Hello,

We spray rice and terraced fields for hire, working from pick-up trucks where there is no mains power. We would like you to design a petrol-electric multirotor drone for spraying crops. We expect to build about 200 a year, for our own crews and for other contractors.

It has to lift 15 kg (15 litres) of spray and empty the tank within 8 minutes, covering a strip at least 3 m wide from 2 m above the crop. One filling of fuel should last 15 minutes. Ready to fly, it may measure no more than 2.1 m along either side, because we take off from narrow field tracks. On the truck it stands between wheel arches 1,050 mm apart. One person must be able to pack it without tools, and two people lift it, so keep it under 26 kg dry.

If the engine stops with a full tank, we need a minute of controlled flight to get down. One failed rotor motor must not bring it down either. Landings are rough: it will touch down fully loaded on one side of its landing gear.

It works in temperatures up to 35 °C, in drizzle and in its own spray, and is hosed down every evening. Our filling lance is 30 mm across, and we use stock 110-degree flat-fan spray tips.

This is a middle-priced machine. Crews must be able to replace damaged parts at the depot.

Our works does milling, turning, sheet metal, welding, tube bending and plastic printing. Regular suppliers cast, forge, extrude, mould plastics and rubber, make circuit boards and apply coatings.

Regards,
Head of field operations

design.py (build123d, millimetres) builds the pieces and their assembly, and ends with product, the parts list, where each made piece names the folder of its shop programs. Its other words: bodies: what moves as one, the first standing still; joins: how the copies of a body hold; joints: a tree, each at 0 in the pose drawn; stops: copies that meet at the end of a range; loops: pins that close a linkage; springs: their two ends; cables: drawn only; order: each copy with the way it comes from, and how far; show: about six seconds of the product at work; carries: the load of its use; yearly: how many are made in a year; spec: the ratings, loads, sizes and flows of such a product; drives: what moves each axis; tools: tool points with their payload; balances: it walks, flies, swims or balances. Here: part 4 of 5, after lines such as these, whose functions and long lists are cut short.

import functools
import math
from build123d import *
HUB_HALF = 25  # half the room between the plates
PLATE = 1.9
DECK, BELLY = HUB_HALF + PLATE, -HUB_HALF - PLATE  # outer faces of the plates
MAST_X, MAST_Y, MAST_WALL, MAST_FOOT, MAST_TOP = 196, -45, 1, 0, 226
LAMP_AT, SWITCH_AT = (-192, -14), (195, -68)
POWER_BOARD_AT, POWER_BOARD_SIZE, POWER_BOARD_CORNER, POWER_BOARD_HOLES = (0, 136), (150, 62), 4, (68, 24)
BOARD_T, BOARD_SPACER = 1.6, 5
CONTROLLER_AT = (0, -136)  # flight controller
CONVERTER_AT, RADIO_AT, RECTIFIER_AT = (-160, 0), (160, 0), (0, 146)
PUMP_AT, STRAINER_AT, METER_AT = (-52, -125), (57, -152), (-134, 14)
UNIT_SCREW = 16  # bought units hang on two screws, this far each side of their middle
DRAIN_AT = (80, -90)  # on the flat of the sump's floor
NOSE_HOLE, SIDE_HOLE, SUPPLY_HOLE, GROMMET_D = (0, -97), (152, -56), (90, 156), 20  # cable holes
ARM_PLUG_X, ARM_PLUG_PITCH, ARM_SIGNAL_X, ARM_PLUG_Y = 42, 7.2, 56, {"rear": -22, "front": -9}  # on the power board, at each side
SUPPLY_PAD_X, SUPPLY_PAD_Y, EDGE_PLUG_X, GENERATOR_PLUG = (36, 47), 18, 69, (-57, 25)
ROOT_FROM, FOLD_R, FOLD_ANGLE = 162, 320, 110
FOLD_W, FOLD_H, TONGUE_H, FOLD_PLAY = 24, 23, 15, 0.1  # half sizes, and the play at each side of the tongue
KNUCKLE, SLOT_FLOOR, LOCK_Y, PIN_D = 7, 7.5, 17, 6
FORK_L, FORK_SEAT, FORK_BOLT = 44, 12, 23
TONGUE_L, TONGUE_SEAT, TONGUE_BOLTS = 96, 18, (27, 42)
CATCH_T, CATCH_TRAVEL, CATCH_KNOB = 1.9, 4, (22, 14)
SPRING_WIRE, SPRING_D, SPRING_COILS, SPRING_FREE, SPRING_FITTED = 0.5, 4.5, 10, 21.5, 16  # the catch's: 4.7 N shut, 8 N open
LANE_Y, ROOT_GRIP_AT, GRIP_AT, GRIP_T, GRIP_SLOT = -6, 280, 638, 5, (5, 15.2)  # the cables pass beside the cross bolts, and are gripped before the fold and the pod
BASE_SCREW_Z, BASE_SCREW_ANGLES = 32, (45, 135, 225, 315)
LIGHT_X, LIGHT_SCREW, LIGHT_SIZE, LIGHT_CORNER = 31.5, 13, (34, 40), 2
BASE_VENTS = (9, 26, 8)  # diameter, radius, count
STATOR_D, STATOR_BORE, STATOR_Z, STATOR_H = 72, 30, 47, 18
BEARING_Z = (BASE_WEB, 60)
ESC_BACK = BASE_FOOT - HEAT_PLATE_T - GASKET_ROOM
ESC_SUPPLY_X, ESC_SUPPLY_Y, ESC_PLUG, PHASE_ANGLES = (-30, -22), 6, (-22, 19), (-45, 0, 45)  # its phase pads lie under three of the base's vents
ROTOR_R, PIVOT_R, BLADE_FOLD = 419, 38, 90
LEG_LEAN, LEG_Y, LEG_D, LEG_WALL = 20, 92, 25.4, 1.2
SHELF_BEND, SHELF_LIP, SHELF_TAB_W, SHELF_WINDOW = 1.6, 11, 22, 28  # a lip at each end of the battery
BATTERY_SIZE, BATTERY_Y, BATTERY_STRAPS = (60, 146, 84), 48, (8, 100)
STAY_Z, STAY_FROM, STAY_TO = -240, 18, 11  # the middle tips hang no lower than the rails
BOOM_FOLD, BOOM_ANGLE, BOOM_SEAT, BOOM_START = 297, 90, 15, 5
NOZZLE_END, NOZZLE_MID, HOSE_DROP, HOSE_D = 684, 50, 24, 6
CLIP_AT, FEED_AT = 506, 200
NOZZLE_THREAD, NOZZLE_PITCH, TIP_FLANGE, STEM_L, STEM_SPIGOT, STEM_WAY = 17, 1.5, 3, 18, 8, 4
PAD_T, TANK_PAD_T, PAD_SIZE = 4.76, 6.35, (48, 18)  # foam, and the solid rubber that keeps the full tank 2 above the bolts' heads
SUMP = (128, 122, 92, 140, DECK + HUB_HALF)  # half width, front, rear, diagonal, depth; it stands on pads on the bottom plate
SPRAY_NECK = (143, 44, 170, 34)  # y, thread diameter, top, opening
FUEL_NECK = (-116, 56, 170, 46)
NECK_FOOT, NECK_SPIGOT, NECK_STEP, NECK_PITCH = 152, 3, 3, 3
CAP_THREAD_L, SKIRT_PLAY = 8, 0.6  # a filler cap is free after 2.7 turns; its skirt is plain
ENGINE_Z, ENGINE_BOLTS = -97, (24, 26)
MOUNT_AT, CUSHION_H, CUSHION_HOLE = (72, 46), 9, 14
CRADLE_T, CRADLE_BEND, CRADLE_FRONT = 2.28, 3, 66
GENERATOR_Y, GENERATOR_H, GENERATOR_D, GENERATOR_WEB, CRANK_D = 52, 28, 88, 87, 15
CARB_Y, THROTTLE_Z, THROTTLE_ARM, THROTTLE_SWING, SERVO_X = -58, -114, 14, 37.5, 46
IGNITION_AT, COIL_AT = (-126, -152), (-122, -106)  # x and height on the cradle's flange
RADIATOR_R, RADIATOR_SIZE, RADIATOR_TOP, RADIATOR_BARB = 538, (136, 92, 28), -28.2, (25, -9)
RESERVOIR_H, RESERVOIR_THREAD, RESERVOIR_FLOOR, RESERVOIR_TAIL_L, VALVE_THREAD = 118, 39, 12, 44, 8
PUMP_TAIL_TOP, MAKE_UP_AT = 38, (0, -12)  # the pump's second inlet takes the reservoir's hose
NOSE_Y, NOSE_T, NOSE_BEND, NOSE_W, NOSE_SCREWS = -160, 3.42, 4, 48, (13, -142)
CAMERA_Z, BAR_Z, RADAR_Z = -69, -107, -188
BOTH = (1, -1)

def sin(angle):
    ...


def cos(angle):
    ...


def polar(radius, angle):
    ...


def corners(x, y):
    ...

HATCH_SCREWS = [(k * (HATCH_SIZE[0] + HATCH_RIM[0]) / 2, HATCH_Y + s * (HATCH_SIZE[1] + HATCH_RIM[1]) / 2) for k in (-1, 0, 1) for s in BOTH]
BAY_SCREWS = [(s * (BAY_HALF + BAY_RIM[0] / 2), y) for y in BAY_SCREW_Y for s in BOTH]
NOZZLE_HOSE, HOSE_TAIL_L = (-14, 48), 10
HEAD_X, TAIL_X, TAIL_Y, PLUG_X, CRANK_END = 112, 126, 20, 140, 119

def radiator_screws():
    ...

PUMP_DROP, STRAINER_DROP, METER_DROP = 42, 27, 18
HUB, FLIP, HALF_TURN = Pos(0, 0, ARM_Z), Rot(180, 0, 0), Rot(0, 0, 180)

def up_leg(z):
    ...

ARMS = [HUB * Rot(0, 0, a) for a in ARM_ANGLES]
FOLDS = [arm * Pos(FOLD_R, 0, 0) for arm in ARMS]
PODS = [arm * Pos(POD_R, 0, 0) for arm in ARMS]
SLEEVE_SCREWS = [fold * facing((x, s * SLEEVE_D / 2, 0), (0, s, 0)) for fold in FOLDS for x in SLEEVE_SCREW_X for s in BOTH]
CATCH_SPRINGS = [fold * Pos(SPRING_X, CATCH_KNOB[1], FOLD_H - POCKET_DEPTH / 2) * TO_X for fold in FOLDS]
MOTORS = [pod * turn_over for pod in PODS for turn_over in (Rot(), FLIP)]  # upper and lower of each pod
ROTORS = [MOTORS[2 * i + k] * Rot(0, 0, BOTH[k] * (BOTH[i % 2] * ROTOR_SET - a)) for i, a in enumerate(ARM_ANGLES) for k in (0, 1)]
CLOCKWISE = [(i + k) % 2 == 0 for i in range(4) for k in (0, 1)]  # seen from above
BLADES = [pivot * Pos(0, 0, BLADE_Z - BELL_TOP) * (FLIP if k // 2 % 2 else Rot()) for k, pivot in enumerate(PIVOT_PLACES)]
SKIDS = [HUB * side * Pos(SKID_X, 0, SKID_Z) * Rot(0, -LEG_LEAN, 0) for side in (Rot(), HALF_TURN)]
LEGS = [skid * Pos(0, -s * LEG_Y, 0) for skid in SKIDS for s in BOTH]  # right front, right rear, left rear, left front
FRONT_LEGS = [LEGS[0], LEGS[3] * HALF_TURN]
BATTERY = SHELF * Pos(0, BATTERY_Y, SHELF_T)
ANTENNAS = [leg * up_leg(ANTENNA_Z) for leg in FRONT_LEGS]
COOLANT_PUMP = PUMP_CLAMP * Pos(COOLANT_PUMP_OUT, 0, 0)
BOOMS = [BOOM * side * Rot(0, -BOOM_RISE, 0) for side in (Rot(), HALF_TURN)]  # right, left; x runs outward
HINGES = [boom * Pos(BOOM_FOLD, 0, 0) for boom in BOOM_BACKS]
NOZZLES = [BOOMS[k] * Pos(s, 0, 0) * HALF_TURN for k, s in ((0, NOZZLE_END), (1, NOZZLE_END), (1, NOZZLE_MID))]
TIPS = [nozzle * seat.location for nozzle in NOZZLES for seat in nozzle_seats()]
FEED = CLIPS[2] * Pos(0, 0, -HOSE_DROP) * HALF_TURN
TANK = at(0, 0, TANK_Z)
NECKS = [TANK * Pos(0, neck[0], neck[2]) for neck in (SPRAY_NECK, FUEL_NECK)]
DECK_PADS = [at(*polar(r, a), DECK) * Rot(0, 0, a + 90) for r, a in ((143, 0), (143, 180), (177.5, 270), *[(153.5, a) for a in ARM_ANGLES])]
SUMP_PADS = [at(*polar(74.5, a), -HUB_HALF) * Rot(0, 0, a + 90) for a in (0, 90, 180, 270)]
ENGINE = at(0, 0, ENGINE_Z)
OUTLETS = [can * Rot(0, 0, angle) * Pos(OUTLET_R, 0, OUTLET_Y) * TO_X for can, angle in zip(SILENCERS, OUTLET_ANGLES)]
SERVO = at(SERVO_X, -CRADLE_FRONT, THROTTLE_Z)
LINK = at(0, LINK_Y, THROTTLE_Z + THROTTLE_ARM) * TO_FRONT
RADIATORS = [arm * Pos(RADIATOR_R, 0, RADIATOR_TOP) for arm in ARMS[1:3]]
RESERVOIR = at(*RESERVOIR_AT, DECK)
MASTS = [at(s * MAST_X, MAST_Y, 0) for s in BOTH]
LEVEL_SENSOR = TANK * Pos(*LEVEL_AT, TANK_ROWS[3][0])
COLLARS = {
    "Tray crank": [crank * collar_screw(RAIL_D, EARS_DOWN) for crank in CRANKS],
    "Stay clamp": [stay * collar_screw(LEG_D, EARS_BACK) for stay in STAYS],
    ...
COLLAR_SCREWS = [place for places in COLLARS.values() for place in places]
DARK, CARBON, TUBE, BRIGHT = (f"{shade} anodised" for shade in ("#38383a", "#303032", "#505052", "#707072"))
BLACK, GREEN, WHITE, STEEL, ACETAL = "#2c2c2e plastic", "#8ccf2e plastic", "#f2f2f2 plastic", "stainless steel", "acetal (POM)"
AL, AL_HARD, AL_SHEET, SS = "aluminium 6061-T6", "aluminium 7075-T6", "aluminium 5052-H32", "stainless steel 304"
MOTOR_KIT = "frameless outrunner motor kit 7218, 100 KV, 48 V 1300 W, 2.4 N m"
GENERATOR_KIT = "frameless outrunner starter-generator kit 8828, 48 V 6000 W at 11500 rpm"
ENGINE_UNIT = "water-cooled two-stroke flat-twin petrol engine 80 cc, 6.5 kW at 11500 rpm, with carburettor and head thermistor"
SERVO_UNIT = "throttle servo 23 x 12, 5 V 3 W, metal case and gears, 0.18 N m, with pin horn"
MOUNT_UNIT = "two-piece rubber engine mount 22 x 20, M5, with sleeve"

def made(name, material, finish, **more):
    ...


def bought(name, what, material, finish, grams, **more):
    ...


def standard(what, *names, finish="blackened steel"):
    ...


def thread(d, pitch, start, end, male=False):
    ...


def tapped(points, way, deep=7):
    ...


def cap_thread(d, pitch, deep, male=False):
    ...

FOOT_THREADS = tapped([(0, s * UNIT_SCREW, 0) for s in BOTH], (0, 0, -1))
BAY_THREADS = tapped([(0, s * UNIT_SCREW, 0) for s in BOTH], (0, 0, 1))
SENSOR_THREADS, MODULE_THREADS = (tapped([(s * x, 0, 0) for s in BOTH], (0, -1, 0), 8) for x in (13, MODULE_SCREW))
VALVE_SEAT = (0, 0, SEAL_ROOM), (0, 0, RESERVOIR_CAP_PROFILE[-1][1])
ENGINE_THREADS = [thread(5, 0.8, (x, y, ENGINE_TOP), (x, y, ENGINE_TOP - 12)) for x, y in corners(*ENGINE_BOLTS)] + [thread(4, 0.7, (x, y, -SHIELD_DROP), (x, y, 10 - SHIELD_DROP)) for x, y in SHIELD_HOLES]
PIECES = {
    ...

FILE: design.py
    **made("Blade holder", AL_HARD, DARK), **made("Holder cap", AL_HARD, DARK), **made("Clockwise blade", "PA6-GF30", "#3e3e40 plastic"), **made("Anticlockwise blade", "PA6-GF30", "#3e3e40 plastic"),
    **made("Leg socket", AL, DARK), **made("Leg", AL, TUBE), **made("Foot tee", "PA6-GF30", BLACK), **made("Skid", AL, TUBE), **made("Rail", AL, TUBE),
    **made("Middle foot", "rubber EPDM", "#343436 rubber"), **made("End foot", "rubber EPDM", "#343436 rubber"), **made("Tray crank", "PA12", BLACK), **made("Tray rod", AL, DARK), **made("Battery shelf", AL_SHEET, DARK),
    **made("Antenna collar", "PA12", "#48484a plastic"), **made("Stay clamp", "PA12", BLACK), **made("Boom stay", AL, BRIGHT), **made("Boom hanger", "PA12", BLACK), **made("Boom coupling", "PA12", BLACK),
    **made("Inner boom", AL, BRIGHT), **made("Outer boom", AL, BRIGHT), **made("Boom knuckle", AL, DARK), **made("Hose clip", "PA12", BLACK),
    **made("Nozzle body", "PA12", GREEN), **made("Nozzle stem", "PVC", GREEN, threads=cap_thread(NOZZLE_THREAD, NOZZLE_PITCH, 14, True)),
    **made("Nozzle cap", ACETAL, GREEN, threads=cap_thread(NOZZLE_THREAD, NOZZLE_PITCH, 13)),
    **made("Spray tank", "HDPE", WHITE), **made("Spray neck", "HDPE", WHITE, threads=cap_thread(SPRAY_NECK[1], NECK_PITCH, 18, True)),
    **made("Fuel tank", "HDPE", WHITE), **made("Fuel neck", "HDPE", WHITE, threads=cap_thread(FUEL_NECK[1], NECK_PITCH, 18, True)),
    **made("Spray cap", ACETAL, BLACK, threads=cap_thread(SPRAY_NECK[1], NECK_PITCH, CAP_THREAD_L)), **made("Fuel cap", ACETAL, GREEN, threads=cap_thread(FUEL_NECK[1], NECK_PITCH, CAP_THREAD_L)),
    **made("Spray seal", "rubber FKM", "black rubber"), **made("Fuel seal", "rubber FKM", "black rubber"), **made("Strap anchor", AL, DARK),
    **made("Generator bell", AL_HARD, DARK), **made("Throttle link", SS, STEEL), **made("Cradle", AL_SHEET, CARBON), **made("Heat shield", AL_SHEET, "aluminium"),
    **made("Silencer can", SS, STEEL), **made("Left silencer can", SS, STEEL), **made("Silencer end", SS, STEEL), **made("Silencer pipe", SS, STEEL), **made("Silencer saddle", SS, STEEL), **made("Silencer flange", SS, STEEL),
    **made("Radiator guard", AL_SHEET, CARBON), **made("Radiator hanger", AL, DARK), **made("Pump clamp", "PA12", BLACK), **made("Nose bracket", AL_SHEET, TUBE),
    **made("Reservoir", AL, "aluminium", threads=[thread(RESERVOIR_THREAD, 1, (0, 0, RESERVOIR_H), (0, 0, RESERVOIR_H - 10), True), thread(10, 1, (0, 0, 0), (0, 0, RESERVOIR_FLOOR))]),
    **made("Reservoir cap", AL, "aluminium", threads=[*cap_thread(RESERVOIR_THREAD, 1, 10), thread(VALVE_THREAD, 1, *VALVE_SEAT)]), **made("Reservoir seal", "rubber EPDM", "black rubber"),

    **bought("Motor stator", MOTOR_KIT, "copper on silicon steel", "copper", 290), **bought("Motor magnets", MOTOR_KIT, "steel ring with neodymium magnets", "nickel", 90),
    **bought("Generator stator", GENERATOR_KIT, "copper on silicon steel", "copper", 640), **bought("Generator magnets", GENERATOR_KIT, "steel ring with samarium-cobalt magnets", "nickel", 260),
    **bought("Engine", ENGINE_UNIT, "aluminium", "#9a9a9a paint", 1910, threads=ENGINE_THREADS),
    **bought("Carburettor", ENGINE_UNIT, "aluminium", DARK, 130), **bought("Throttle", ENGINE_UNIT, "brass", "brass", 8),
    **bought("Crankshaft", ENGINE_UNIT, "hardened steel", "steel", 420, threads=[thread(12, 1.75, (0, 102, 0), (0, CRANK_END, 0), True)]),
    **bought("Crank key", "parallel key DIN 6885 B 5 x 5 x 12", "steel C45", "steel", 2.3),
    **bought("Servo case", SERVO_UNIT, "aluminium", DARK, 18), **bought("Servo horn", SERVO_UNIT, "aluminium", "aluminium", 1.5),
    **bought("Ignition unit", "CDI ignition unit 12 V 5 W, potted, with kill input", "aluminium", "white paint", 55, threads=MODULE_THREADS),
    **bought("Ignition coil", "twin ignition coil, potted", "pa6", "white plastic", 35, threads=MODULE_THREADS),
    **bought("Mount cushion", MOUNT_UNIT, "rubber", "black rubber", 3.2), **bought("Mount sleeve", MOUNT_UNIT, "zinc steel", "zinc steel", 4.6),
    **bought("Mount washer", "large or penny washer M5, 20 x 1.2, zinc steel", "zinc steel", "zinc steel", 2.7),
    **bought("Generator controller", "starter-generator controller with active rectifier and current limit, 48 V 130 A, finned", "aluminium", DARK, 310, threads=tapped([(s * 2 * UNIT_SCREW, 0, 0) for s in BOTH], (0, 0, -1))),
    **bought("Battery", "hard-case lithium battery 12S 44.4 V 4.5 Ah 45C, with 200 A protection board, thermistor and anti-spark plug", "PC-ABS case", "#343436 plastic", 1500),
    **bought("Battery strap", "non-slip hook-and-loop strap with buckle, 16 x 450", "fabric", "#202020 fabric", 10), **bought("Tank strap", "hook-and-loop webbing strap 30 x 700", "fabric", "#404042 fabric", 25),
    **bought("Flight controller", "agricultural flight controller 5 V 3 W with inertial and pressure sensors, and fused 12 V outputs", "aluminium", "#8a8a8a paint", 85),
    **bought("Converter", "DC-DC converter 48 V to 12 V 10 A and 5 V 5 A, potted", "aluminium", "aluminium", 70, threads=BAY_THREADS),
    **bought("Radio", "2.4 GHz control and video link 12 V 4 W, with two-pole kill relay", "aluminium", DARK, 45, threads=BAY_THREADS),
    **bought("Satellite antenna", "GNSS receiver puck with compass, 5 V 0.5 W", "ASA", BLACK, 28), **bought("Link antenna", "2.4 GHz stub antenna", "TPE", BLACK, 3),
    **bought("Camera", "FPV camera 12 V 2 W", "PC", "#444446 plastic", 45, threads=SENSOR_THREADS),
    **bought("Stereo bar", "stereo obstacle camera 12 V 4 W", "PC", BLACK, 130, threads=SENSOR_THREADS),
    **bought("Radar", "24 GHz obstacle radar 12 V 2 W", "PC", "#808082 plastic", 70, threads=SENSOR_THREADS),
    **bought("Level sensor", "ultrasonic tank level sensor 5 V 0.1 W, in a push-in rubber bung", "rubber EPDM", "white plastic", 5),
    **bought("Status lamp", "panel status lamp 8 mm, LED, 12 V 0.3 W, green", "PC", "#5a8a50 plastic", 6, threads=[thread(8, 0.75, (0, 0, 0), (0, 0, -14), True)]),
    **bought("Stop switch", "sealed toggle switch, two poles, 3 A 28 V", "pa6", BLACK, 6, threads=[thread(6, 0.75, (0, 0, -PLATE), (0, 0, 5), True)]),
    **bought("Spray pump", "brushless diaphragm pump 12 V 45 W, 4 L/min, 4 bar, FKM valves, with driver", "pa6", BLACK, 320, threads=FOOT_THREADS),
    **bought("Strainer", "line strainer 50 mesh, 6 mm tails", "PP", "#1c1c1c plastic", 35, threads=FOOT_THREADS),
    **bought("Flow meter", "turbine flow sensor 5 V 0.05 W, 0.3 to 6 L/min", "acetal", BLACK, 25, threads=FOOT_THREADS),
    **bought("Coolant pump", "brushless coolant pump 12 V 10 W, 3 L/min at 0.4 bar, with make-up inlet", "PPS", BLACK, 85),
    **bought("Radiator", "aluminium radiator 136 x 92 x 28, 6.5 mm tails", "aluminium", "#262628 paint", 170, threads=tapped([(x, y, 0) for x, y in radiator_screws()], (0, 0, -1), 8)),
    **bought("Reservoir tail", "long hose tail M10x1, hose 6 mm", "aluminium", "aluminium", 10, threads=[thread(10, 1, (0, 0, 0), (0, 0, RESERVOIR_FLOOR), True)]),
    **bought("Relief valve", "coolant pressure and vacuum relief valve M8x1, opens at 1.1 bar", "aluminium", "aluminium", 4, threads=[thread(VALVE_THREAD, 1, *VALVE_SEAT, True)]),
    **bought("Fuel vent", "push-in fuel tank breather for a 4 mm hole, two-way, opens at 0.01 bar inward and 0.05 bar outward, FKM", "rubber FKM", "black rubber", 1.1),
    **bought("Drain fitting", "spin-weld hose tail 6 mm", "HDPE", "white plastic", 1.3), **bought("Fuel elbow", "spin-weld fuel elbow with filter, for hose of 3 mm bore", "HDPE", "#d8d8d8 plastic", 6.5),
    **bought("Feed tee", "push-in tee, 6 mm tube", "acetal", GREEN, 9), **bought("Hose plug", "blanking plug 6 mm", "PVC", GREEN, 0.4),
    **bought("Nozzle tip", "flat-fan nozzle tip 110-01 with gasket, strainer and anti-drip valve", "acetal", GREEN, 2), **bought("Boom plug", "tube end plug for round tube 16 x 0.8", "LDPE", BLACK, 1.8),
    **bought("Hose tail", "stem hose tail, 6 mm stem, for hose of 4 mm bore", "stainless steel 316", STEEL, 2.3), **bought("Cap vent", "duckbill vent valve for a 4 mm hole, FKM", "rubber FKM", "black rubber", 0.17),
    **bought("Boom spring", "disc spring DIN 2093 A, 12.5 x 6.2 x 0.7, 660 N", "stainless spring steel 301", STEEL, 0.51, flexible=True),
    **bought("Blade bolt", "shoulder screw 6 x 16, M5, ISO 7379, 12.9", "alloy steel 12.9", "blackened steel", 7.3, threads=[thread(5, 0.8, (0, 0, -2.4), (0, 0, -9.5), True)]),
    **bought("Blade washer", "plastic washer 6.2 x 18 x 1, nylon", "PA6", "black plastic", 0.25), **bought("Boom washer", "plastic washer 6.2 x 18 x 1, nylon", "PA6", "black plastic", 0.25),
    **bought("Shaft circlip", "shaft circlip DIN 471 12 x 1, groove 11.5 x 1.1", "spring steel", "blackened spring steel", 0.5, flexible=True),
    **bought("Grommet", "open grommet 20 x 15 for 2 mm sheet", "rubber EPDM", "black rubber", 1.9),
    **bought("Board spacer", "aluminium round spacer M3 x 5, plain, outside 6", "aluminium", "aluminium", 0.27),
    **bought("Shield spacer", "aluminium round spacer M4 x 20, plain, outside 10", "aluminium", "aluminium", 3.5),
    **standard("BEARING 6901", "Bearing outer ring", "Bearing inner ring", finish="steel"),
    **standard("ISO7380 M3x5", "Lid screw", "Sleeve screw", "Pod screw"), **standard("ISO7380 M3x8", "Unit screw", "Base screw", "Ignition screw", finish=STEEL), **standard("ISO7380 M3x10", "Sensor screw", "Controller screw", finish=STEEL), **standard("ISO7380 M3x12", "Hanger screw"),
    **standard("ISO7380 M3x14", "Board screw", "Shelf screw"), **standard("ISO7380 M3x16", "Anchor screw", finish=STEEL), **standard("ISO7380 M3x25", "Rotor screw", "Rail bolt"), **standard("ISO7380 M3x30", "Skid bolt"),
    **standard("ISO7380 M4x30", "Shield screw"), **standard("ISO7380 M4x10", "Leg screw", "Clamp screw"), **standard("ISO7380 M4x6", "Short clamp screw"), **standard("ISO7380 M4x12", "Nose screw"), **standard("ISO7380 M4x40", "Leg bolt"), **standard("ISO4762 M4x55", "Cross bolt"), **standard("ISO4762 M4x60", "Root bolt"),
    **standard("ISO7380 M5x12", "Engine screw"), **standard("ISO7380 M5x35", "Mount bolt"), **standard("ISO7380 M6x30", "Boom bolt", finish=STEEL),
    **standard("ISO4762 M2x5", "Servo screw"), **standard("ISO4762 M3x6", "Catch knob"), **standard("ISO4762 M3x14", "Socket screw"), **standard("ISO4762 M4x12", "Exhaust screw"),
    **standard("ISO10511 M3", "Board nut", "Shelf nut", "Anchor nut", "Skid nut", "Rail nut"), **standard("ISO10511 M4", "Root nut", "Cross nut", "Leg nut", "Nose nut"), **standard("ISO7040 M5", "Blade nut", "Mount nut"),
    **standard("ISO7040 M6", "Boom nut"), **standard("ISO7040 M12", "Crank nut"), **standard("ISO4035 M6x0.75", "Switch nut"), **standard("ISO4035 M8x0.75", "Lamp nut"), **standard("ISO4035 M12x1", "Mast nut"),
    **standard("TAPPING 2.9x9.5", "Light screw"), **standard("TAPPING 2.9x13", "Collar screw"),
    **standard("ISO7089 M5", "Nut washer"), **standard("DIN6799 5", "Fold clip"), **standard("DIN6799 1.9", "Link clip"),
}


def one(name, i=0):
    return f"{name}-{i + 1}"


def some(name, count, i=0):
    """The i-th set of so many copies."""
    return [one(name, count * i + k) for k in range(count)]


def ones(i, *names):
    return [one(name, i) for name in names]


def point(place, x=0, y=0, z=0):
    return [round(v, 3) for v in (place * Pos(x, y, z)).position]


def way(place, x=0, y=0, z=0):
    return [round(v, 5) for v in ((place * Pos(x, y, z)).position - place.position).normalized()]


def blade(k):
    return one("Clockwise blade" if CLOCKWISE[k // 2] else "Anticlockwise blade", k // 4 * 2 + k % 2)


def collar_screws(name):
    return [one("Collar screw", COLLAR_SCREWS.index(place)) for place in COLLARS[name]]


CORNER = ("front right", "rear right", "rear left", "front left")
ARM = [f"{corner} arm" for corner in CORNER]
ROTOR = [f"{corner} {level} rotor" for corner in CORNER for level in ("upper", "lower")]
BLADE = [f"{rotor[:-6]} blade {k}" for rotor in ROTOR for k in (1, 2)]
LOCK, CATCH = ([f"{corner} {what}" for corner in CORNER] for what in ("lock", "catch"))
WING = ["right boom", "left boom"]
CANS = ["Silencer can-1", "Left silencer can-1"]
UP, DOWN = [0, 0, 1], [0, 0, -1]
BODIES, JOINS, JOINTS, STOPS, DRIVES, SPRINGS = {"frame": ["Bottom plate-1"]}, [], [], [], [], []


def joint(name, kind, on, copies, where, axis, **more):
    BODIES[name] = copies
    JOINTS.append({"name": name, "type": kind, "on": on, "moves": name, "at": where, "axis": axis, **more})


def join(how, *pairs):
    JOINS.extend([a, b, how] for a, b in pairs)


def stop(name, value, *between):
    STOPS.append({"joint": name, "at": value, "between": list(between)})


def blades_folded(i):
    """Both blades of each of an arm's rotors, laid back along it."""
    inward = Vector(way(ARMS[i], -1))
    return {BLADE[k]: math.copysign(BLADE_FOLD, Vector(way(BLADES[k], 1)).cross(inward).Z) for k in range(4 * i, 4 * i + 4)}


# Every screw and plain nut in a metal thread is set with threadlocker; the reservoir's tail and valve and the exhaust flanges are set with sealant.
LOCK_OUT = 60
for i, fold in enumerate(FOLDS):
    carried = ones(i, "Fold tongue", "Arm tube", "Cable grip", "Pod drum", "Pod socket", "Pod screw", "Light lens", "Light board", "Catch spring")
    carried += some("Cross bolt", 3, i)[1:] + some("Cross nut", 3, i)[1:] + some("Sleeve screw", 4, i)[2:]
    for name, count in (("Catch bush", 2), ("Socket screw", 4), ("Light screw", 2), ("Pod cover", 2), ("Motor base", 2), ("Base screw", 8), ("Heat plate", 2), ("Heat pad", 2), ("Speed controller", 2),
                        ("Controller screw", 8), ("Motor stator", 2), ("Bearing outer ring", 4)):
        carried += some(name, count, i)
    if i in (1, 2):
        carried += ones(i - 1, "Radiator", "Radiator guard") + some("Radiator hanger", 2, i - 1) + some("Hanger screw", 6, i - 1)
        join("clamp", *[(hanger, one("Arm tube", i)) for hanger in some("Radiator hanger", 2, i - 1)])
    joint(ARM[i], "hinge", "frame", carried, point(fold, 0, -FOLD_W), DOWN, range=[0, FOLD_ANGLE], after={CATCH[i]: CATCH_TRAVEL, LOCK[i]: LOCK_OUT, **blades_folded(i)}, holds_by=ones(i, "Lock pin", "Fold tongue"))  # locked only when open; folded, it is strapped against its stop, and the pin is parked in the fork
    joint(CATCH[i], "slide", ARM[i], ones(i, "Pin catch", "Catch knob"), point(fold, TONGUE_BOLTS[0], 0, FOLD_H), way(fold, 1), range=[0, CATCH_TRAVEL])
    SPRINGS.append({"copy": one("Catch spring", i), "from": [CATCH[i], point(CATCH_SPRINGS[i])], "to": [ARM[i], point(CATCH_SPRINGS[i], z=SPRING_FITTED)]})
    for value, bush in zip((CATCH_TRAVEL, 0), some("Catch bush", 2, i)):
        stop(CATCH[i], value, one("Pin catch", i), bush)
    joint(LOCK[i], "slide", "frame", [one("Lock pin", i)], point(fold, 0, LOCK_Y), UP, range=[0, LOCK_OUT], comes_out=True, after={CATCH[i]: CATCH_TRAVEL}, holds_by=ones(i, "Pin catch", "Lock pin"))
    for value in (0, FOLD_ANGLE):
        stop(ARM[i], value, *ones(i, "Fold tongue", "Fold fork"))
    join("glue", ones(i, "Root tube", "Fold fork"), ones(i, "Arm tube", "Fold tongue"), ones(i, "Light lens", "Pod drum"), *[(cover, one("Pod drum", i)) for cover in some("Pod cover", 2, i)])
    join("press", ones(i, "Root grip", "Root tube"), ones(i, "Cable grip", "Arm tube"))
    join("weld", ones(i, "Pod socket", "Pod drum"))  # TIG
    join("clamp", ones(i, "Pod socket", "Arm tube"), *[(clamp, one("Root tube", i)) for clamp in some("Root clamp", 2, i)])

for j, rotor in enumerate(ROTORS):
    turning = ones(j, "Motor bell", "Motor magnets", "Motor shaft", "Shaft circlip", "Bearing spacer", "Blade holder", "Holder cap")
    for name, count in (("Bearing inner ring", 2), ("Rotor screw", 4), ("Blade bolt", 2), ("Blade nut", 2), ("Nut washer", 2), ("Blade washer", 4)):
        turning += some(name, count, j)
    joint(ROTOR[j], "hinge", ARM[j // 2], turning, point(rotor, z=BEARING_Z[1]), DOWN if CLOCKWISE[j] else UP)
    DRIVES.append({"joint": ROTOR[j], "by": ones(j, "Motor stator", "Motor magnets"), "rated": 2.4, "peak": 3.6, "speed": 2800 * 6})  # full tanks hover at 2260 rpm and 2.3 N m, empty ones at 1750 rpm and 1.4 N m
    join("glue", ones(j, "Motor stator", "Motor base"), ones(j, "Motor magnets", "Motor bell"), ones(j, "Motor shaft", "Motor bell"))
    for k in (2 * j, 2 * j + 1):
        join("press", (one("Bearing outer ring", k), one("Motor base", j)), (one("Bearing inner ring", k), one("Motor shaft", j)))
        joint(BLADE[k], "hinge", ROTOR[j], [blade(k)], point(BLADES[k]), UP, range=[-BLADE_FOLD, BLADE_FOLD], holds_by=[one("Blade washer", 2 * k), blade(k)])
        for s in BOTH:
            stop(BLADE[k], s * BLADE_FOLD, blade(k), one("Blade holder", j))

for k, hinge in enumerate(HINGES):
    inner, outer = some("Boom knuckle", 2, k)
    carried = ones(k, "Outer boom", "Boom plug", "Hose clip", "Nozzle body", "Hose plug") + some("Nozzle stem", 2, k) + some("Nozzle tip", 2, k) + some("Nozzle cap", 2, k)
    joint(WING[k], "hinge", "frame", [outer, *carried, one("Hose tail", k + 1), collar_screws("Nozzle body")[k]], point(hinge), way(hinge, z=1), range=[0, BOOM_ANGLE], holds_by=[one("Boom washer", k), outer])  # 1.1 N m, by the disc spring
    for value in (0, BOOM_ANGLE):
        stop(WING[k], value, outer, inner)
    join("glue", (inner, one("Inner boom", k)), (outer, one("Outer boom", k)), ones(k, "Hose clip", "Outer boom"), ones(k, "Boom stay", "Stay clamp"), ones(k, "Boom stay", "Boom hanger"))
    join("glue", ones(k, "Mast", "Mast base"), ones(k, "Satellite antenna", "Mast"), ones(k, "Link antenna", "Antenna collar"), *[(one("Tray rod", k), crank) for crank in some("Tray crank", 2, k)])
    join("press", ones(k, "Boom plug", "Outer boom"), *[(foot, one("Skid", k)) for name in ("Middle foot", "End foot") for foot in some(name, 2, k)])
    join("clamp", ones(k, "Boom hanger", "Inner boom"), ("Boom coupling-1", one("Inner boom", k)), ones(k, "Nozzle body", "Outer boom"), *[(one(name, k), one("Leg", 3 * k)) for name in ("Stay clamp", "Antenna collar")])
    join("clamp", *[(one("Tray crank", 2 * k + t), one("Rail", t)) for t in (0, 1)])
    saddles, pipes = some("Silencer saddle", 2, k), some("Silencer pipe", 4)[k::2]
    join("weld", *[(copy, CANS[k]) for copy in some("Silencer end", 2, k) + pipes + saddles], *[(copy, one("Silencer flange", k)) for copy in (pipes[0], *saddles)])  # TIG
    join("tie", *[(one("Tank strap", k), one("Strap anchor", a)) for a in ((0, 3), (1, 2))[k]], (one("Tank strap", k), "Spray tank-1"), (one("Battery strap", k), "Battery-1"), (one("Battery strap", k), "Battery shelf-1"))  # closed by hook and loop
    join("glue", (one("Pad", k), "Bottom plate-1"), (one("Pad", k), "Flight controller-1"))  # the pads are double-sided damping tape

join("clamp", ("Nozzle body-3", "Inner boom-2"), ("Pump clamp-1", "Leg-3"), ("Pump clamp-1", "Coolant pump-1"))
TANK_PADS = some("Tank pad", len(DECK_PADS + SUMP_PADS))
ON_DECK, UNDER_SUMP = TANK_PADS[:len(DECK_PADS)], TANK_PADS[len(DECK_PADS):]
join("glue", ("Hose clip-3", "Inner boom-2"), ("Feed tee-1", "Hose clip-3"), ("Pad-3", "Bay lid-1"), *[(pad, "Top plate-1") for pad in ON_DECK], *[(pad, "Bottom plate-1") for pad in UNDER_SUMP])
join("glue", *[(fitting, one("Nozzle body", n % 3)) for n, fitting in enumerate(some("Hose plug", 2) + some("Hose tail", 4))])
join("glue", ("Generator stator-1", "Engine-1"), ("Generator magnets-1", "Generator bell-1"))  # high-temperature retaining compound
join("press", ("Level sensor-1", "Spray tank-1"), *[(ring, "Fuel tank-1") for ring in some("Wing cushion", 2)])
join("glue", *[(one("Nozzle stem", t), one("Nozzle body", t // 2)) for t in range(len(TIPS))])
join("weld", ("Drain fitting-1", "Spray tank-1"), ("Fuel elbow-1", "Fuel tank-1"), ("Spray neck-1", "Spray tank-1"), ("Fuel neck-1", "Fuel tank-1"))  # spin welds
VENTS = {"Spray": "Cap vent-1", "Fuel": "Fuel vent-1"}
for (name, vent), neck in zip(VENTS.items(), NECKS):
    joint(f"{name.lower()} cap", "screw", "frame", [f"{name} cap-1", f"{name} seal-1", vent], point(neck), UP, pitch=NECK_PITCH, range=[0, 1080], comes_out=True)
    join("press", (f"{name} seal-1", f"{name} cap-1"), (vent, f"{name} cap-1"))
joint("crank", "hinge", "frame", ["Crankshaft-1", "Generator bell-1", "Generator magnets-1", "Crank key-1", "Crank nut-1"], point(ENGINE), [0, 1, 0])
joint("throttle servo", "hinge", "frame", ["Servo horn-1", "Link clip-2"], point(SERVO), [0, 1, 0], range=[-THROTTLE_SWING, THROTTLE_SWING])
joint("throttle link", "hinge", "throttle servo", ["Throttle link-1"], point(LINK, SERVO_X), [0, 1, 0])
joint("throttle", "hinge", "frame", ["Throttle-1", "Link clip-1"], point(HUB, 0, CARB_Y, THROTTLE_Z), [0, 1, 0])
DRIVES += [{"joint": "crank", "by": ["Engine-1", "Crankshaft-1"], "rated": 5.4, "peak": 5.8, "speed": 11500 * 6}, {"joint": "throttle servo", "by": ["Servo case-1", "Servo horn-1"], "rated": 0.06, "peak": 0.18, "speed": 500}]


def put(copies, side=None, travel=40, **more):
    step = {"put": [copies] if isinstance(copies, str) else list(copies), **more}
    return {**step, "from": list(side), "travel": travel} if side else step


def group(name, steps, side=None, travel=60, **more):
    """Steps that are done aside, and the step that brings the result in."""
    return [{"group": name, "steps": steps}, put("@" + name, side, travel, **more)]


def moves(place, *steps):
    return [[round(v, 3) for v in (place * Pos(*step)).position - place.position] for step in steps]


def collar_steps(name, *which):
    return [put(collar_screws(name)[k], way(COLLARS[name][k], z=1), 15) for k in which]


def motor_steps(j):
    out, back = way(MOTORS[j], z=1), way(MOTORS[j], z=-1)
    bell = [put(one("Motor bell", j)), put(one("Motor magnets", j), back), put(one("Motor shaft", j), back, 60)]
    steps = [put(one("Motor base", j)), put(ones(2 * j, "Bearing outer ring", "Bearing inner ring"), back, 25), put(one("Bearing spacer", j), out, 25),
             put(ones(2 * j + 1, "Bearing outer ring", "Bearing inner ring"), out, 15), put(one("Motor stator", j), out), *group(f"bell {j + 1}", bell, out), put(one("Shaft circlip", j), back, 20),
             *[put(one(name, j), back, 20) for name in ("Heat plate", "Heat pad", "Speed controller")], put(some("Controller screw", 4, j), back, 15)]
    return group(f"motor {j + 1}", steps, out) + [put(screw, way(MOTORS[j], *polar(1, a)), 15) for screw, a in zip(some("Base screw", 4, j), BASE_SCREW_ANGLES)]


def pod_steps(i):
    pod = PODS[i]
    light = [put(one("Light lens", i)), put(one("Light board", i), way(pod, -1), 15), put(some("Light screw", 2, i), way(pod, -1), 15)]
    steps = [put(one("Pod drum", i)), put(one("Pod socket", i), way(pod, -1)), *group(f"light {i + 1}", light, path=moves(pod, (-22, 0, 0), (0, 0, 70)))]
    steps += [put(cover, path=moves(pod, (0, -s * 12, 0), (0, 0, 70))) for cover, s in zip(some("Pod cover", 2, i), BOTH)]
    return group(f"pod {i + 1}", steps + motor_steps(2 * i) + motor_steps(2 * i + 1), way(pod, 1), 80) + [put(one("Pod screw", i), DOWN, 15), put(some("Socket screw", 4, i), UP, 20)]


def arm_steps(i):
    out, back = way(ARMS[i], 1), way(ARMS[i], -1)
    bolts, nuts = some("Cross bolt", 3, i), some("Cross nut", 3, i)
    sleeves = [put(one("Sleeve screw", k), way(SLEEVE_SCREWS[k], z=1), 12) for k in range(4 * i, 4 * i + 4)]
    outer = [put(one("Fold tongue", i)), put(one("Arm tube", i), out, 90), *sleeves[2:], put(one("Cable grip", i), out), put(one("Catch spring", i), UP, 15),
             *group(f"catch {i + 1}", [put(one("Pin catch", i)), put(one("Catch knob", i), UP, 15)], UP, 20), put(some("Catch bush", 2, i), UP), put(bolts[1:], UP, 60), put(nuts[1:], DOWN, 15)]
    if i in (1, 2):
        hangers, screws = some("Radiator hanger", 2, i - 1), some("Hanger screw", 6, i - 1)
        outer += [put(hangers, out, 190), put(screws[::3], UP, 20), put(one("Radiator guard", i - 1), DOWN), put(one("Radiator", i - 1), DOWN), put(screws[1::3] + screws[2::3], UP, 20)]
    steps = [put(one("Root tube", i)), put(one("Root grip", i), out), put(one("Fold fork", i), out), *sleeves[:2], put(bolts[0], UP, 60), put(nuts[0], DOWN, 15)]
    steps += group(f"outer arm {i + 1}", outer + pod_steps(i), out) + [put(one("Fold pin", i), UP, 60), put(one("Fold clip", i), back, 15)]
    steps += [put(one("Lock pin", i), UP, 60, aside={copy: moves(ARMS[i], (CATCH_TRAVEL, 0, 0))[0] for copy in BODIES[CATCH[i]]})]
    return group(f"arm {i + 1}", steps, out, 90) + [put(ones(i, "Clamp screw", "Short clamp screw"), DOWN, 15)]


def rotor_steps(j):
    out, back = way(ROTORS[j], z=1), way(ROTORS[j], z=-1)
    washers = some("Blade washer", 4, j)
    steps = [put(one("Blade holder", j)), put(washers[::2], out, 20), put([blade(2 * j), blade(2 * j + 1)], out), put(washers[1::2], out, 20), put(one("Holder cap", j), out, 20),
             put(some("Blade bolt", 2, j), out), put(some("Nut washer", 2, j), back, 15), put(some("Blade nut", 2, j), back, 15)]
    return group(f"rotor {j + 1}", steps, out, 40) + [put(some("Rotor screw", 4, j), out, 30)]


def leg_steps(n):
    up = way(LEGS[n], z=1)
    steps = [put(one("Leg", n), up, 90)]
    if n in (0, 3):
        steps += [put(one("Stay clamp", n // 3), up, 300), *collar_steps("Stay clamp", n // 3), put(one("Antenna collar", n // 3), up, 170), *collar_steps("Antenna collar", n // 3)]
    if n == 2:
        steps += [put("Pump clamp-1", up, 240), put("Coolant pump-1", up, 200), *collar_steps("Pump clamp", 0, 1)]
    return steps + [put(one("Leg socket", n), up, 50), put(some("Leg bolt", 2, n), way(LEGS[n], 0, 1), 45), put(some("Leg nut", 2, n), way(LEGS[n], 0, -1), 15)]


def side_steps(k):
    skid = SKIDS[k]
    steps = [put(one("Skid", k))]
    for t, s in enumerate(BOTH):
        steps += [put(one("Foot tee", 2 * k + t), way(skid, 0, -s), 230), put(some("Skid bolt", 2, 2 * k + t), way(skid, 1), 35), put(some("Skid nut", 2, 2 * k + t), way(skid, -1), 12)]
    for t, s in enumerate(BOTH):
        steps += [put(one("Middle foot", 2 * k + t), way(skid, 0, s), 180), put(one("End foot", 2 * k + t), way(skid, 0, s), 70)]
    return group(f"gear side {k + 1}", steps + leg_steps(2 * k) + leg_steps(2 * k + 1), [BOTH[k], 0, 0], 60) + [put(some("Rail bolt", 2, k), DOWN, 30), put(some("Rail nut", 2, k), UP, 12)]


def nozzle_steps(n):
    steps = [put(one("Nozzle body", n))]
    for t in (2 * n, 2 * n + 1):
        steps += [put(one(name, t), way(TIPS[t], z=1), 25) for name in ("Nozzle stem", "Nozzle tip", "Nozzle cap")]
    return steps + [put(one("Hose plug", n) if n < 2 else "Hose tail-1", way(NOZZLES[n], -1), 15), put(one("Hose tail", n + 1), way(NOZZLES[n], 1), 15)]


def boom_steps(k):
    out, back, top, lap = way(BOOMS[k], 1), way(BOOMS[k], -1), way(BOOMS[k], z=1), way(HINGES[k], z=-1)
    inner, outer = some("Boom knuckle", 2, k)
    wing = [put(outer), put(one("Outer boom", k), out), put(one("Hose clip", k), out, 260), *group(f"nozzle {k + 1}", nozzle_steps(k), out, 120), *collar_steps("Nozzle body", k), put(one("Boom plug", k), out, 20)]
    steps = [put(one("Inner boom", k), out, 40)]
    if k:
        steps += [*group("nozzle 3", nozzle_steps(2), out, 300), *collar_steps("Nozzle body", 2), put("Hose clip-3", out, 100), put("Feed tee-1", back, 15)]
    return steps + [put(one("Boom hanger", k), out, 80), *collar_steps("Boom hanger", k), *collar_steps("Boom coupling", k), put(inner, out), put(one("Boom washer", k), lap, 15),
                    *group(f"boom end {k + 1}", wing, out), put(one("Boom spring", k), top, 15), put(one("Boom bolt", k), top), put(one("Boom nut", k), way(BOOMS[k], z=-1), 15)]


def silencer_steps(k):
    steps = [put(CANS[k]), *[put(end, [0, -s, 0]) for end, s in zip(some("Silencer end", 2, k), BOTH)], put(one("Silencer pipe", k + 2), way(OUTLETS[k], z=1)), put(one("Silencer pipe", k), UP),
             put(some("Silencer saddle", 2, k), UP), put(one("Silencer flange", k), UP)]
    return group(f"silencer {k + 1}", steps, DOWN) + [put(some("Exhaust screw", 2, k), UP, 20)]


AHEAD, ASTERN = [0, -1, 0], [0, 1, 0]
TRAY_STEPS = [put("Rail-1"), put("Tray crank-1", [-1, 0, 0], 220), put("Tray crank-3", [1, 0, 0], 220), put(some("Tray rod", 2), ASTERN, 30),
              *group("front rail", [put("Rail-2"), put("Tray crank-2", [-1, 0, 0], 220), put("Tray crank-4", [1, 0, 0], 220)], AHEAD, 30), *collar_steps("Tray crank", 0, 1, 2, 3),
              put("Battery shelf-1", UP), put(some("Shelf screw", 4), UP, 20), put(some("Shelf nut", 4), DOWN, 12)]
CRADLE_STEPS = [put("Cradle-1"), put(["Ignition unit-1", "Ignition coil-1"], AHEAD), put(some("Ignition screw", 4), ASTERN, 15), put(["Servo case-1", "Servo horn-1"], AHEAD), put(some("Servo screw", 2), AHEAD, 12),
                put(some("Mount cushion", 8)[::2], UP, 15), put(some("Mount cushion", 8)[1::2], DOWN, 15), put(some("Mount sleeve", 4), UP, 30)]
ENGINE_STEPS = [put(["Engine-1", "Carburettor-1", "Crankshaft-1", "Throttle-1"]), put("Generator stator-1", ASTERN, 80), put("Crank key-1", [1, 0, 0], 15),
                *group("generator rotor", [put("Generator bell-1"), put("Generator magnets-1", AHEAD)], ASTERN, 80), put("Crank nut-1", ASTERN, 20), *silencer_steps(0), *silencer_steps(1),
                put(some("Shield spacer", 2), DOWN, 70), put("Heat shield-1", DOWN, 80), put(some("Shield screw", 2), DOWN, 80),
                *group("cradle", CRADLE_STEPS, UP, 150), put(some("Engine screw", 4), UP, 20), put("Throttle link-1", AHEAD, 15), put(some("Link clip", 2), [-1, 0, 0], 8)]
DECK_STEPS = [put("Top plate-1"), put(some("Strap anchor", 4), UP, 15), put(some("Anchor screw", 8), UP, 20), put(some("Anchor nut", 8), DOWN, 12), put("Status lamp-1", UP, 20), put("Lamp nut-1", DOWN, 20),
              put("Stop switch-1", DOWN, 25), put("Switch nut-1", UP, 20), put("Reservoir-1", UP), put("Reservoir tail-1", DOWN, 20), put("Reservoir seal-1", UP),
              *group("reservoir cap", [put("Reservoir cap-1"), put("Relief valve-1", DOWN, 20)], UP, 40), put(ON_DECK, UP, 10)]
NOSE_STEPS = [put("Nose bracket-1"), put(["Camera-1", "Stereo bar-1", "Radar-1"], AHEAD), put(some("Sensor screw", 6), ASTERN, 15)]
ORDER = [
    put("Bottom plate-1"), put(some("Grommet", 5), UP, 10), put(["Converter-1", "Radio-1"], UP), put(some("Unit screw", 12)[8:], DOWN, 15),
    *group("landing gear", TRAY_STEPS + side_steps(0) + side_steps(1), DOWN), put(some("Leg screw", 8), UP, 20),
    *group("engine", ENGINE_STEPS, path=[[0, 0, -85], [0, -350, 0]]), put(some("Mount bolt", 4), UP), put(some("Mount washer", 4), DOWN, 16),
    *[put(one("Mount nut", k), path=[[0, 0, -13], [x, 0, 0]]) for k, (x, _) in enumerate(corners(*MOUNT_AT))],
    put(["Spray pump-1", "Strainer-1"], AHEAD, 120), put("Flow meter-1", path=[[0, 0, -4], [-110, 0, 0]]), put("Generator controller-1", DOWN), put(some("Unit screw", 8), UP, 15),
    *group("nose", NOSE_STEPS, path=[[0, 0, -5], [0, -100, 0]]), put(some("Nose screw", 2), UP, 15), put(some("Nose nut", 2), DOWN, 12),
    put(some("Board spacer", 4), UP, 10), put("Power board-1", UP), put(some("Board screw", 4), UP, 20), put(some("Board nut", 4), DOWN, 12), put(some("Pad", 2) + UNDER_SUMP, UP, 10), put("Flight controller-1", UP),
    put(some("Root clamp", 8), UP, 60), *[put(band, UP, 60) for band in some("Hub band", 4)], put(some("Mast base", 2), UP),
    *[step for i in range(4) for step in arm_steps(i)],
    *group("deck", DECK_STEPS, UP), put(some("Root bolt", 16), UP, 70), put(some("Root nut", 12), DOWN, 12), put(some("Mast nut", 2), UP, 12),
    put("Hatch gasket-1", UP, 10), put(["Hatch lid-1", "Bay lid-1"], UP, 10), put(some("Lid screw", len(HATCH_SCREWS + BAY_SCREWS)), UP, 12), put("Pad-3", UP, 10),
    *[put(one("Link antenna", k), way(ANTENNAS[k], 1), 12) for k in (0, 1)],
    put(some("Boom stay", 2), AHEAD), *group("boom", [put("Boom coupling-1"), *boom_steps(0), *boom_steps(1)], AHEAD),
    put("Battery-1", path=[[0, 0, SHELF_LIP], [0, 200, 0]]), put(some("Battery strap", 2), in_place="tied"),
    *group("fuel tank", [put("Fuel tank-1"), put("Fuel neck-1", UP), put("Fuel elbow-1", DOWN), *[put(ring, [s, 0, 0], 25) for ring, s in zip(some("Wing cushion", 2), BOTH)]], UP, 70),
    *group("spray tank", [put("Spray tank-1"), put("Spray neck-1", UP), put("Drain fitting-1", DOWN), put("Level sensor-1", UP)], UP, 260),
    put(some("Tank strap", 2), in_place="tied"), put(some("Mast", 2), UP, 50), put(some("Satellite antenna", 2), UP, 20),
    *[step for name, vent in VENTS.items() for step in group(f"{name} cap", [put(f"{name} cap-1"), put([f"{name} seal-1", vent], DOWN)], UP, 40)],
    *[step for j in range(8) for step in rotor_steps(j)],
]


# 48 V bus: the engine's 6.5 kW give 5.8 kW, 120 A, through generator and controller. A hover with full tanks takes 108 A, and the rest charges the battery,
#   which adds 80 A at full thrust. The generator's three phases (90 A each), its controller and the battery are on 8 AWG silicone leads.
#   A 60 A fuse, an XT60 plug and a 10 AWG pair take it to each pod (27 A in hover, 50 A peak), where the upper speed controller loops it on to the lower one.
#   Each speed controller has a 40 A fuse, so that a shorted bridge stops one rotor only. It drives one motor on three 14 AWG phase leads (24 A in hover),
#   finds the rotor from its back EMF, limits the current to 38 A by its shunt, and turns down by its thermistor.
#   The supply leads part at bullet plugs in the drum, so that either motor comes out alone, and wear a braided sleeve through the fold; neither is drawn
# 12 V, 10 A and 5 V, 5 A: from the converter, on a fused plug of the power board, to the flight controller. Its fused outputs carry supply and signal in one
#   lead each: spray pump 4 A, coolant pump 1 A, ignition, servo, radio, camera, stereo bar, radar, flow meter, level sensor, status lamp, satellite antennas;
#   and the engine's head thermistor, by which it idles and then stops a hot engine.
# CAN, with the run line: flight controller, power board (the star's one termination), then each pod (lower, upper speed controller) and the generator controller.
#   Each speed controller makes 12 V for its gate drivers; the upper one also feeds the pod's light board, 0.1 A.
# The stop switch breaks the 5 V run line, which enables the gate drivers, and the 12 V to the ignition, so that rotors and engine stop without the software.
#   It makes the aircraft safe on the ground. The radio's kill relay lies in series with both poles: the transmitter's guarded button opens it from outside the rotors.
# The rear hoses lie in hook-and-loop ties on the root tubes, which are opened to fold the arms; their slack hangs under and behind the hub
# Each hose is pushed over its tail under an ear clip, and cables are tied to the legs; hoses are drawn to the tails' tips, without clips and ties
RED, SHEATH, BLUE, PALE = "#b01818 rubber", "black rubber", "#1f8be0 rubber", "#c4c4c4 rubber"
CABLES = []


def cable(d, finish, *runs, bend=3.6):
    """Each run is a body, a place and the corners in it; the corners are rounded to so many diameters, or as far as there is room."""
    bodies, stations = zip(*[(body, (place * Pos(*corner)).position) for body, place, run in runs for corner in run])
    legs = [b - a for a, b in zip(stations, stations[1:])]
    ways = [leg.normalized() for leg in legs]
    halves = [0, *[math.radians(a.get_angle(b)) / 2 for a, b in zip(ways, ways[1:])], 0]
    wants = [bend * d * math.tan(half) for half in halves]
    room = [min(1, 0.98 * leg.length / (a + b + 1e-6)) for leg, a, b in zip(legs, wants, wants[1:])]
    through = [(bodies[0], stations[0], ways[0])]
    for k in range(1, len(legs)):
        back, a, b = wants[k] * min(room[k - 1:k + 1]), ways[k - 1], ways[k]
        arc = [(stations[k] - a * back, a), (stations[k] + (b - a).normalized() * back * math.tan(halves[k] / 2), a + b), (stations[k] + b * back, b)] if back > 1 else [(stations[k], a + b)]
        through += [(bodies[k], *station) for station in arc if (station[0] - through[-1][1]).length > 1]
    through = [station for station in through if (station[1] - stations[-1]).length > 1] + [(bodies[-1], stations[-1], ways[-1])]
    CABLES.append({"d": d, "finish": finish, "through": [[body, [round(v, 2) for v in spot], [round(v, 4) for v in heading.normalized()]] for body, spot, heading in through]})


def hub(*run):
    return "frame", HUB, run


def local(place, x=0, y=0, z=0):
    """A point of a placed piece, measured from the hub's middle."""
    return tuple((place * Pos(x, y, z)).position - HUB.position)

BOARD_TOP = BOARD_SPACER + BOARD_T - HUB_HALF
SIDE_LANE, CHANNEL = 137, 151  # between the sump and the units and clamps
ESC_FACE = ESC_BACK - BOARD_T
ARM_LEADS = [(5, RED, 5.2, ARM_PLUG_X - ARM_PLUG_PITCH / 2), (5, SHEATH, 0, ARM_PLUG_X + ARM_PLUG_PITCH / 2), (4, SHEATH, -4.7, ARM_SIGNAL_X)]  # plus, minus, CAN
POD_LINKS = [(3.5, RED, (ESC_SUPPLY_X[0], ESC_SUPPLY_Y), (6, 24), 11), (3.5, SHEATH, (ESC_SUPPLY_X[1], ESC_SUPPLY_Y), (18, 12), 11), (3, SHEATH, ESC_PLUG, (22, 23), 15.5)]  # looped, to be unplugged outside the drum
for i, arm in enumerate(ARMS):
    s, rear = BOTH[i // 2], i in (1, 2)
    y = POWER_BOARD_AT[1] + ARM_PLUG_Y["rear" if rear else "front"]
    for k, (d, finish, z, x) in enumerate(ARM_LEADS):
        if rear:
            inside = [(s * x, y, BOARD_TOP), (s * x, y, z), (s * y - LANE_Y * math.sqrt(2), y, z)]
        else:
            knee, high = CHANNEL * math.sqrt(2), z + 14.5
            inside = [(s * x, y, BOARD_TOP), (s * x, y, high), (s * (knee - y), y, high), (s * SIDE_LANE, knee - SIDE_LANE, high), (s * SIDE_LANE, SIDE_LANE - knee, z), local(arm, CHANNEL, LANE_Y, z)]
        slack = [(374, LANE_Y, z), *[(399 + 34 * n, 17 * BOTH[n % 2], z) for n in range(7)], (GRIP_AT - 10, LANE_Y, z)]  # the fold takes up 30 of it
        end = [(ESC_SUPPLY_X[k], LANE_Y, z), (ESC_SUPPLY_X[k], LANE_Y, ESC_FACE)] if k < 2 else [(-50, LANE_Y, z), (ESC_PLUG[0], -14, z), (ESC_PLUG[0], -ESC_PLUG[1], -ESC_FACE)]
        cable(d, finish, hub(*inside), ("frame", FOLDS[i], [(-FORK_BOLT, LANE_Y, z)]), (ARM[i], FOLDS[i], [(TONGUE_BOLTS[0], LANE_Y, z)]), (ARM[i], arm, slack), (ARM[i], PODS[i], end))
    for d, finish, pad, bight, z in POD_LINKS:
        cable(d, finish, (ARM[i], PODS[i], [(*pad, ESC_FACE), (*pad, z), (*bight, z), (*bight, -z), (*pad, -z), (*pad, -ESC_FACE)]))
    cable(3, SHEATH, (ARM[i], PODS[i], [(ESC_PLUG[0], -ESC_PLUG[1], ESC_FACE), (ESC_PLUG[0], -ESC_PLUG[1], 0), (5, 0, 0), (LIGHT_X - BOARD_T, 0, 0)]))
    for motor in MOTORS[2 * i:2 * i + 2]:
        for a, finish in zip(PHASE_ANGLES, (RED, SHEATH, "yellow rubber")):
            cable(3, finish, (ARM[i], motor, [(*polar(BASE_VENTS[1], a), z) for z in (STATOR_Z - 3.5, ESC_BACK)]))

# Battery and generator
RECTIFIER_X, RECTIFIER_Y, RECTIFIER_Z = 56, RECTIFIER_AT[1] - 27, BELLY - 12
supply_y = POWER_BOARD_AT[1] + SUPPLY_PAD_Y
for k, (x, finish) in enumerate(zip(SUPPLY_PAD_X, (RED, SHEATH))):
    out, crown = SUPPLY_HOLE[0] + 3.2 * BOTH[k], 10 - 7 * k
    right, left = ([(s * x, supply_y, BOARD_TOP), (s * x, supply_y, crown), (s * out, supply_y, crown)] for s in BOTH)
    plug = local(BATTERY, 5 * BOTH[k], BATTERY_SIZE[1] / 2 + 14, BATTERY_SIZE[2] - 16)
    cable(6, finish, hub(*right, (out, supply_y, 8 * k - 90), (plug[0], plug[1] + 28, 8 * k - 90), (plug[0], plug[1] + 28, plug[2]), plug))  # down the middle, behind the engine
    cable(6, finish, hub(*left, (-out, supply_y, RECTIFIER_Z - 12 + 7 * k), (-RECTIFIER_X, supply_y, RECTIFIER_Z - 12 + 7 * k)))
x, y = GENERATOR_PLUG[0], POWER_BOARD_AT[1] + GENERATOR_PLUG[1]
cable(3, SHEATH, hub((x, y, BOARD_TOP), (x, y, -4), (-SUPPLY_HOLE[0], y, -4), (-SUPPLY_HOLE[0], y, RECTIFIER_Z), (-RECTIFIER_X, y, RECTIFIER_Z)))
for k, a in enumerate((0, 20, 40)):
    turn_back = [(r * cos(a), y, ENGINE_Z + r * sin(a)) for r, y in ((39.5, GENERATOR_Y - 3.5), (39.5, 33), (70, 33), (66, 70))]
    cable(6, (RED, SHEATH, "yellow rubber")[k], hub(*turn_back, (50 - 8 * k, 102, RECTIFIER_Z - 2), (50 - 8 * k, RECTIFIER_Y, RECTIFIER_Z)))

# The flight controller's leads
SOCKET_Z, BAY_Z = PAD_T + 8 - HUB_HALF, 10 - HUB_HALF


def to_socket(s, k, x, y, z):
    """From a point in a side bay, along the front channel, into the k-th socket at that side."""
    row = CONTROLLER_AT[1] + 10 - 5 * k
    knee = abs(x) + abs(y) + row
    return [(x, y, z), (s * knee, row, z), (s * 58, row, 2), (s * 31, row, 2), (s * 31, row, SOCKET_Z)]


def in_side_hole(s, k):
    across, back = 2 * k - 4, 2 * BOTH[(k + 1) % 2]
    return s * (SIDE_HOLE[0] + (across + back) * cos(45)), SIDE_HOLE[1] + (back - across) * cos(45)


def from_below(s, k, low, *run, finish=SHEATH, socket=None):
    """A lead that comes up through the k-th place in a side grommet."""
    x, y = in_side_hole(s, k)
    cable(3, finish, hub(*run, (x, y, low), *to_socket(s, socket or k, x, y, BAY_Z + 4 * (k % 2))))


def from_nose(k, low, *run):
    """A lead that comes up through the nose grommet."""
    x, y = NOSE_HOLE[0] + 2.2 * (k - 2), NOSE_HOLE[1] + 2 * BOTH[k % 2]
    cable(3, SHEATH, hub(*run, (x, y, low), (x, y, SOCKET_Z), (7 * (k - 2), CONTROLLER_AT[1] + 20, SOCKET_Z)))


for s, mast in zip(BOTH, MASTS):
    from_below(s, 3, -42, local(mast, z=MAST_TOP), local(mast, z=-42))
from_below(-1, 0, -42, (METER_AT[0] - 9, METER_AT[1], -42), (METER_AT[0] - 24, METER_AT[1], -42))
from_below(-1, 1, -48, (*LAMP_AT, DECK - 14), (*LAMP_AT, -48))
from_below(-1, 2, IGNITION_AT[1] + 30, (IGNITION_AT[0] - 20, -CRADLE_FRONT - 11, IGNITION_AT[1]), (IGNITION_AT[0] - 32, -CRADLE_FRONT - 10, IGNITION_AT[1] + 6))
from_below(-1, 4, -56, local(COOLANT_PUMP, z=-22), local(COOLANT_PUMP, z=-36), local(COOLANT_PUMP, 0, -26, -36), local(COOLANT_PUMP, -8, -26, 30), local(LEGS[2] * up_leg(-170), 0, 16), local(LEGS[2] * up_leg(-100), 0, 17))
from_below(1, 2, -42, (*SWITCH_AT, DECK - 12), (*SWITCH_AT, -42))
from_below(1, 1, -46, local(LEVEL_SENSOR, 8, 0, 2.5), local(LEVEL_SENSOR, 33, -8, 5), local(TANK, 178, 45, 95), local(TANK, 176, 10, 35), (191, -8, DECK + 8), (190, -20, -46), finish=RED)
from_below(1, 0, -60, (HEAD_X - 7, -14, ENGINE_Z + 29), (HEAD_X - 7, -14, -52), socket=5)
converter, radio = (CONVERTER_AT[0], CONVERTER_AT[1] - 34, BAY_Z), (RADIO_AT[0], RADIO_AT[1] - 29, BAY_Z - 2.5)
cable(4, SHEATH, hub(converter, (-168, -48, BAY_Z), *to_socket(-1, 5, -164, -59, BAY_Z)))
cable(3, SHEATH, hub(radio, *to_socket(1, 4, RADIO_AT[0], -57, BAY_Z)))
kill = in_side_hole(1, 4)
cable(3, SHEATH, hub((SWITCH_AT[0], SWITCH_AT[1] + 4, DECK - 12), (SWITCH_AT[0], SWITCH_AT[1] + 4, -46), (*kill, -46), (*kill, radio[2]), (radio[0] - 6, *radio[1:])))
edge, knee = POWER_BOARD_AT[1], 148 * math.sqrt(2)
cable(4, SHEATH, hub((-EDGE_PLUG_X, edge, BOARD_TOP + 2), (edge - knee - 6, edge, BAY_Z), (CONVERTER_AT[0], knee + 6 + CONVERTER_AT[0], BAY_Z), (CONVERTER_AT[0], CONVERTER_AT[1] + 34, BAY_Z)))
cable(4, SHEATH, hub((EDGE_PLUG_X, edge, BOARD_TOP + 2), (knee - edge + 6, edge, BAY_Z), (SIDE_LANE - 3, knee - SIDE_LANE + 3, BAY_Z), *to_socket(1, 0, SIDE_LANE - 3, -68, BAY_Z)))
for k, z in zip((1, 3, 2), (CAMERA_Z, BAR_Z, RADAR_Z)):
    from_nose(k, z, (0, NOSE_Y, z))
from_nose(0, -52, (PUMP_AT[0] + 17, NOSE_HOLE[1] + 2, BELLY - PUMP_DROP + 10))
from_nose(4, -84, local(SERVO, -6.1, -4, 12), local(SERVO, -18, -6, 20), (16, -90, -88))
for s, leg, antenna in zip(BOTH, FRONT_LEGS, ANTENNAS):  # coaxial leads from the radio
    x, y = s * (SIDE_HOLE[0] + 4.5), SIDE_HOLE[1] - 4.2
    over = [(RADIO_AT[0] + 6, -52, BAY_Z - 4)] if s > 0 else [(RADIO_AT[0] + 6, -58, BAY_Z - 4), (60, -165, BAY_Z - 4), (-52, -165, BAY_Z - 4)]
    down = [local(leg * up_leg(-85), 16 * s, 18), local(antenna, 10, 17, 45), local(antenna, LEG_D / 2 + 11, 0, 14), local(antenna, LEG_D / 2 + 11, 0, 2.5)]
    cable(2, SHEATH, hub((RADIO_AT[0] + 6, *radio[1:]), *over, (x, y, BAY_Z - 4), (x, y, -40), *down))

# Ignition: the unit's pick-up and primary, and the two silicone high-tension leads; the longer one crosses under the cradle's bend, far from the silencers
coil = (COIL_AT[0], -CRADLE_FRONT - 9, COIL_AT[1])
cable(3, SHEATH, hub((*coil[:2], IGNITION_AT[1] + 11), (*coil[:2], COIL_AT[1] - 9)))
cable(2, SHEATH, hub((IGNITION_AT[0] + 20, coil[1], IGNITION_AT[1] + 8), (-94, coil[1], IGNITION_AT[1] + 8), (-90, -52, -126), (-24, -44, -126), (-18, -37, ENGINE_Z - 18)))
cable(4, SHEATH, hub((coil[0] - 13, *coil[1:]), (-152, coil[1], coil[2]), (-154, -45, -120), (-134, 0, -130), (-134, 0, ENGINE_Z - 9)))
cable(4, SHEATH, hub((coil[0] + 13, *coil[1:]), (-92, -73, -106), (-92, -70.5, -47), (66, -70.5, -47), (128, -62, -85), (134, -36, -130), (134, 0, -130), (134, 0, ENGINE_Z - 9)))

# Coolant: pump, left cylinder, right cylinder, right radiator, left radiator, past the reservoir, and down to the pump; the reservoir feeds the pump's second inlet
def radiator_run(k, s):
    start = -RADIATOR_SIZE[0] / 2 - 14
    return ARM[k + 1], RADIATORS[k], [(start - x, s * RADIATOR_BARB[0], RADIATOR_BARB[1]) for x in (0, 14)]


def reverse(run):
    return *run[:2], run[2][::-1]


tail = RESERVOIR * Pos(0, 0, -PLATE - RESERVOIR_TAIL_L)
cable(9, BLUE, hub(local(COOLANT_PUMP, 28, -9, 15), local(COOLANT_PUMP, 62, -9, 20), (-165, 5, -150), (-165, TAIL_Y, ENGINE_Z), (-TAIL_X, TAIL_Y, ENGINE_Z)), bend=8)
cable(9, BLUE, hub((-TAIL_X, -TAIL_Y, ENGINE_Z), (-165, -TAIL_Y, ENGINE_Z), (-160, -66, -148), (-146, -114, -182), (-85, -152, -201), (66, -152, -211), (135, -110, -226), (186, -66, -212), (192, -22, -185), (176, -TAIL_Y, ENGINE_Z), (TAIL_X, -TAIL_Y, ENGINE_Z)), bend=12)
cable(9, BLUE, hub((TAIL_X, TAIL_Y, ENGINE_Z), (175, TAIL_Y, ENGINE_Z), (200, 110, -45), (235, 205, -38)), reverse(radiator_run(0, -1)), bend=10)
cable(9, BLUE, radiator_run(0, 1), hub((235, 280, -36), (130, 205, -36), (70, 205, -36), (50, 205, -150), (-50, 205, -150), (-70, 205, -36), (-130, 205, -36), (-235, 290, -34)), reverse(radiator_run(1, -1)), bend=10)
cable(9, BLUE, radiator_run(1, 1), hub((-234, 196, -33), (-210, 110, -32), (-196, 36, -34), (-182, 34, -95), local(COOLANT_PUMP, z=90), local(COOLANT_PUMP, z=PUMP_TAIL_TOP)), bend=10)
cable(9, BLUE, hub(local(tail), local(tail, z=-20), (-184, 16, -90), local(COOLANT_PUMP, *MAKE_UP_AT, 90), local(COOLANT_PUMP, *MAKE_UP_AT, PUMP_TAIL_TOP)), bend=8)

# Spray: sump, strainer, pump, flow meter, boom. Fuel: tank to carburettor, in FKM, with a heat sleeve over the left can
tails = BELLY - STRAINER_DROP
inlet, meter = (STRAINER_AT[0], STRAINER_AT[1] + 14), BELLY - METER_DROP
cable(8, SHEATH, hub(local(TANK, *DRAIN_AT, -SUMP[4] - 22), (*DRAIN_AT, tails - 48), (*inlet, tails - 48), (*inlet, tails - 22)))
cable(8, SHEATH, hub((STRAINER_AT[0] - 22, PUMP_AT[1] - 20, tails), (PUMP_AT[0] + 33, PUMP_AT[1] - 20, tails)))
cable(HOSE_D, PALE, hub((PUMP_AT[0] - 33, PUMP_AT[1] - 20, tails), (-108, PUMP_AT[1] - 20, tails), (-92, -64, -64), (METER_AT[0], -36, meter - 3), (METER_AT[0], METER_AT[1] - 31, meter)))
cable(HOSE_D, PALE, hub((METER_AT[0], METER_AT[1] + 31, meter), (METER_AT[0], METER_AT[1] + 52, meter), (-176, METER_AT[1] + 52, meter - 6), (-176, -66, -62), local(FRONT_LEGS[1] * up_leg(-130), 13, 20),
                        local(FRONT_LEGS[1] * up_leg(STAY_Z + 35), 16, 16), local(FEED, 28, 100, 6), local(FEED, 28, 50), local(FEED, 28, 16)))


def under_boom(body, k, *stations):
    return body, BOOMS[k], [(x, 0, -HOSE_DROP) for x in stations]


short, long = NOZZLE_HOSE[0] - HOSE_TAIL_L, NOZZLE_HOSE[1] + HOSE_TAIL_L
cable(HOSE_D, PALE, under_boom("frame", 1, FEED_AT - 54, NOZZLE_MID - short))
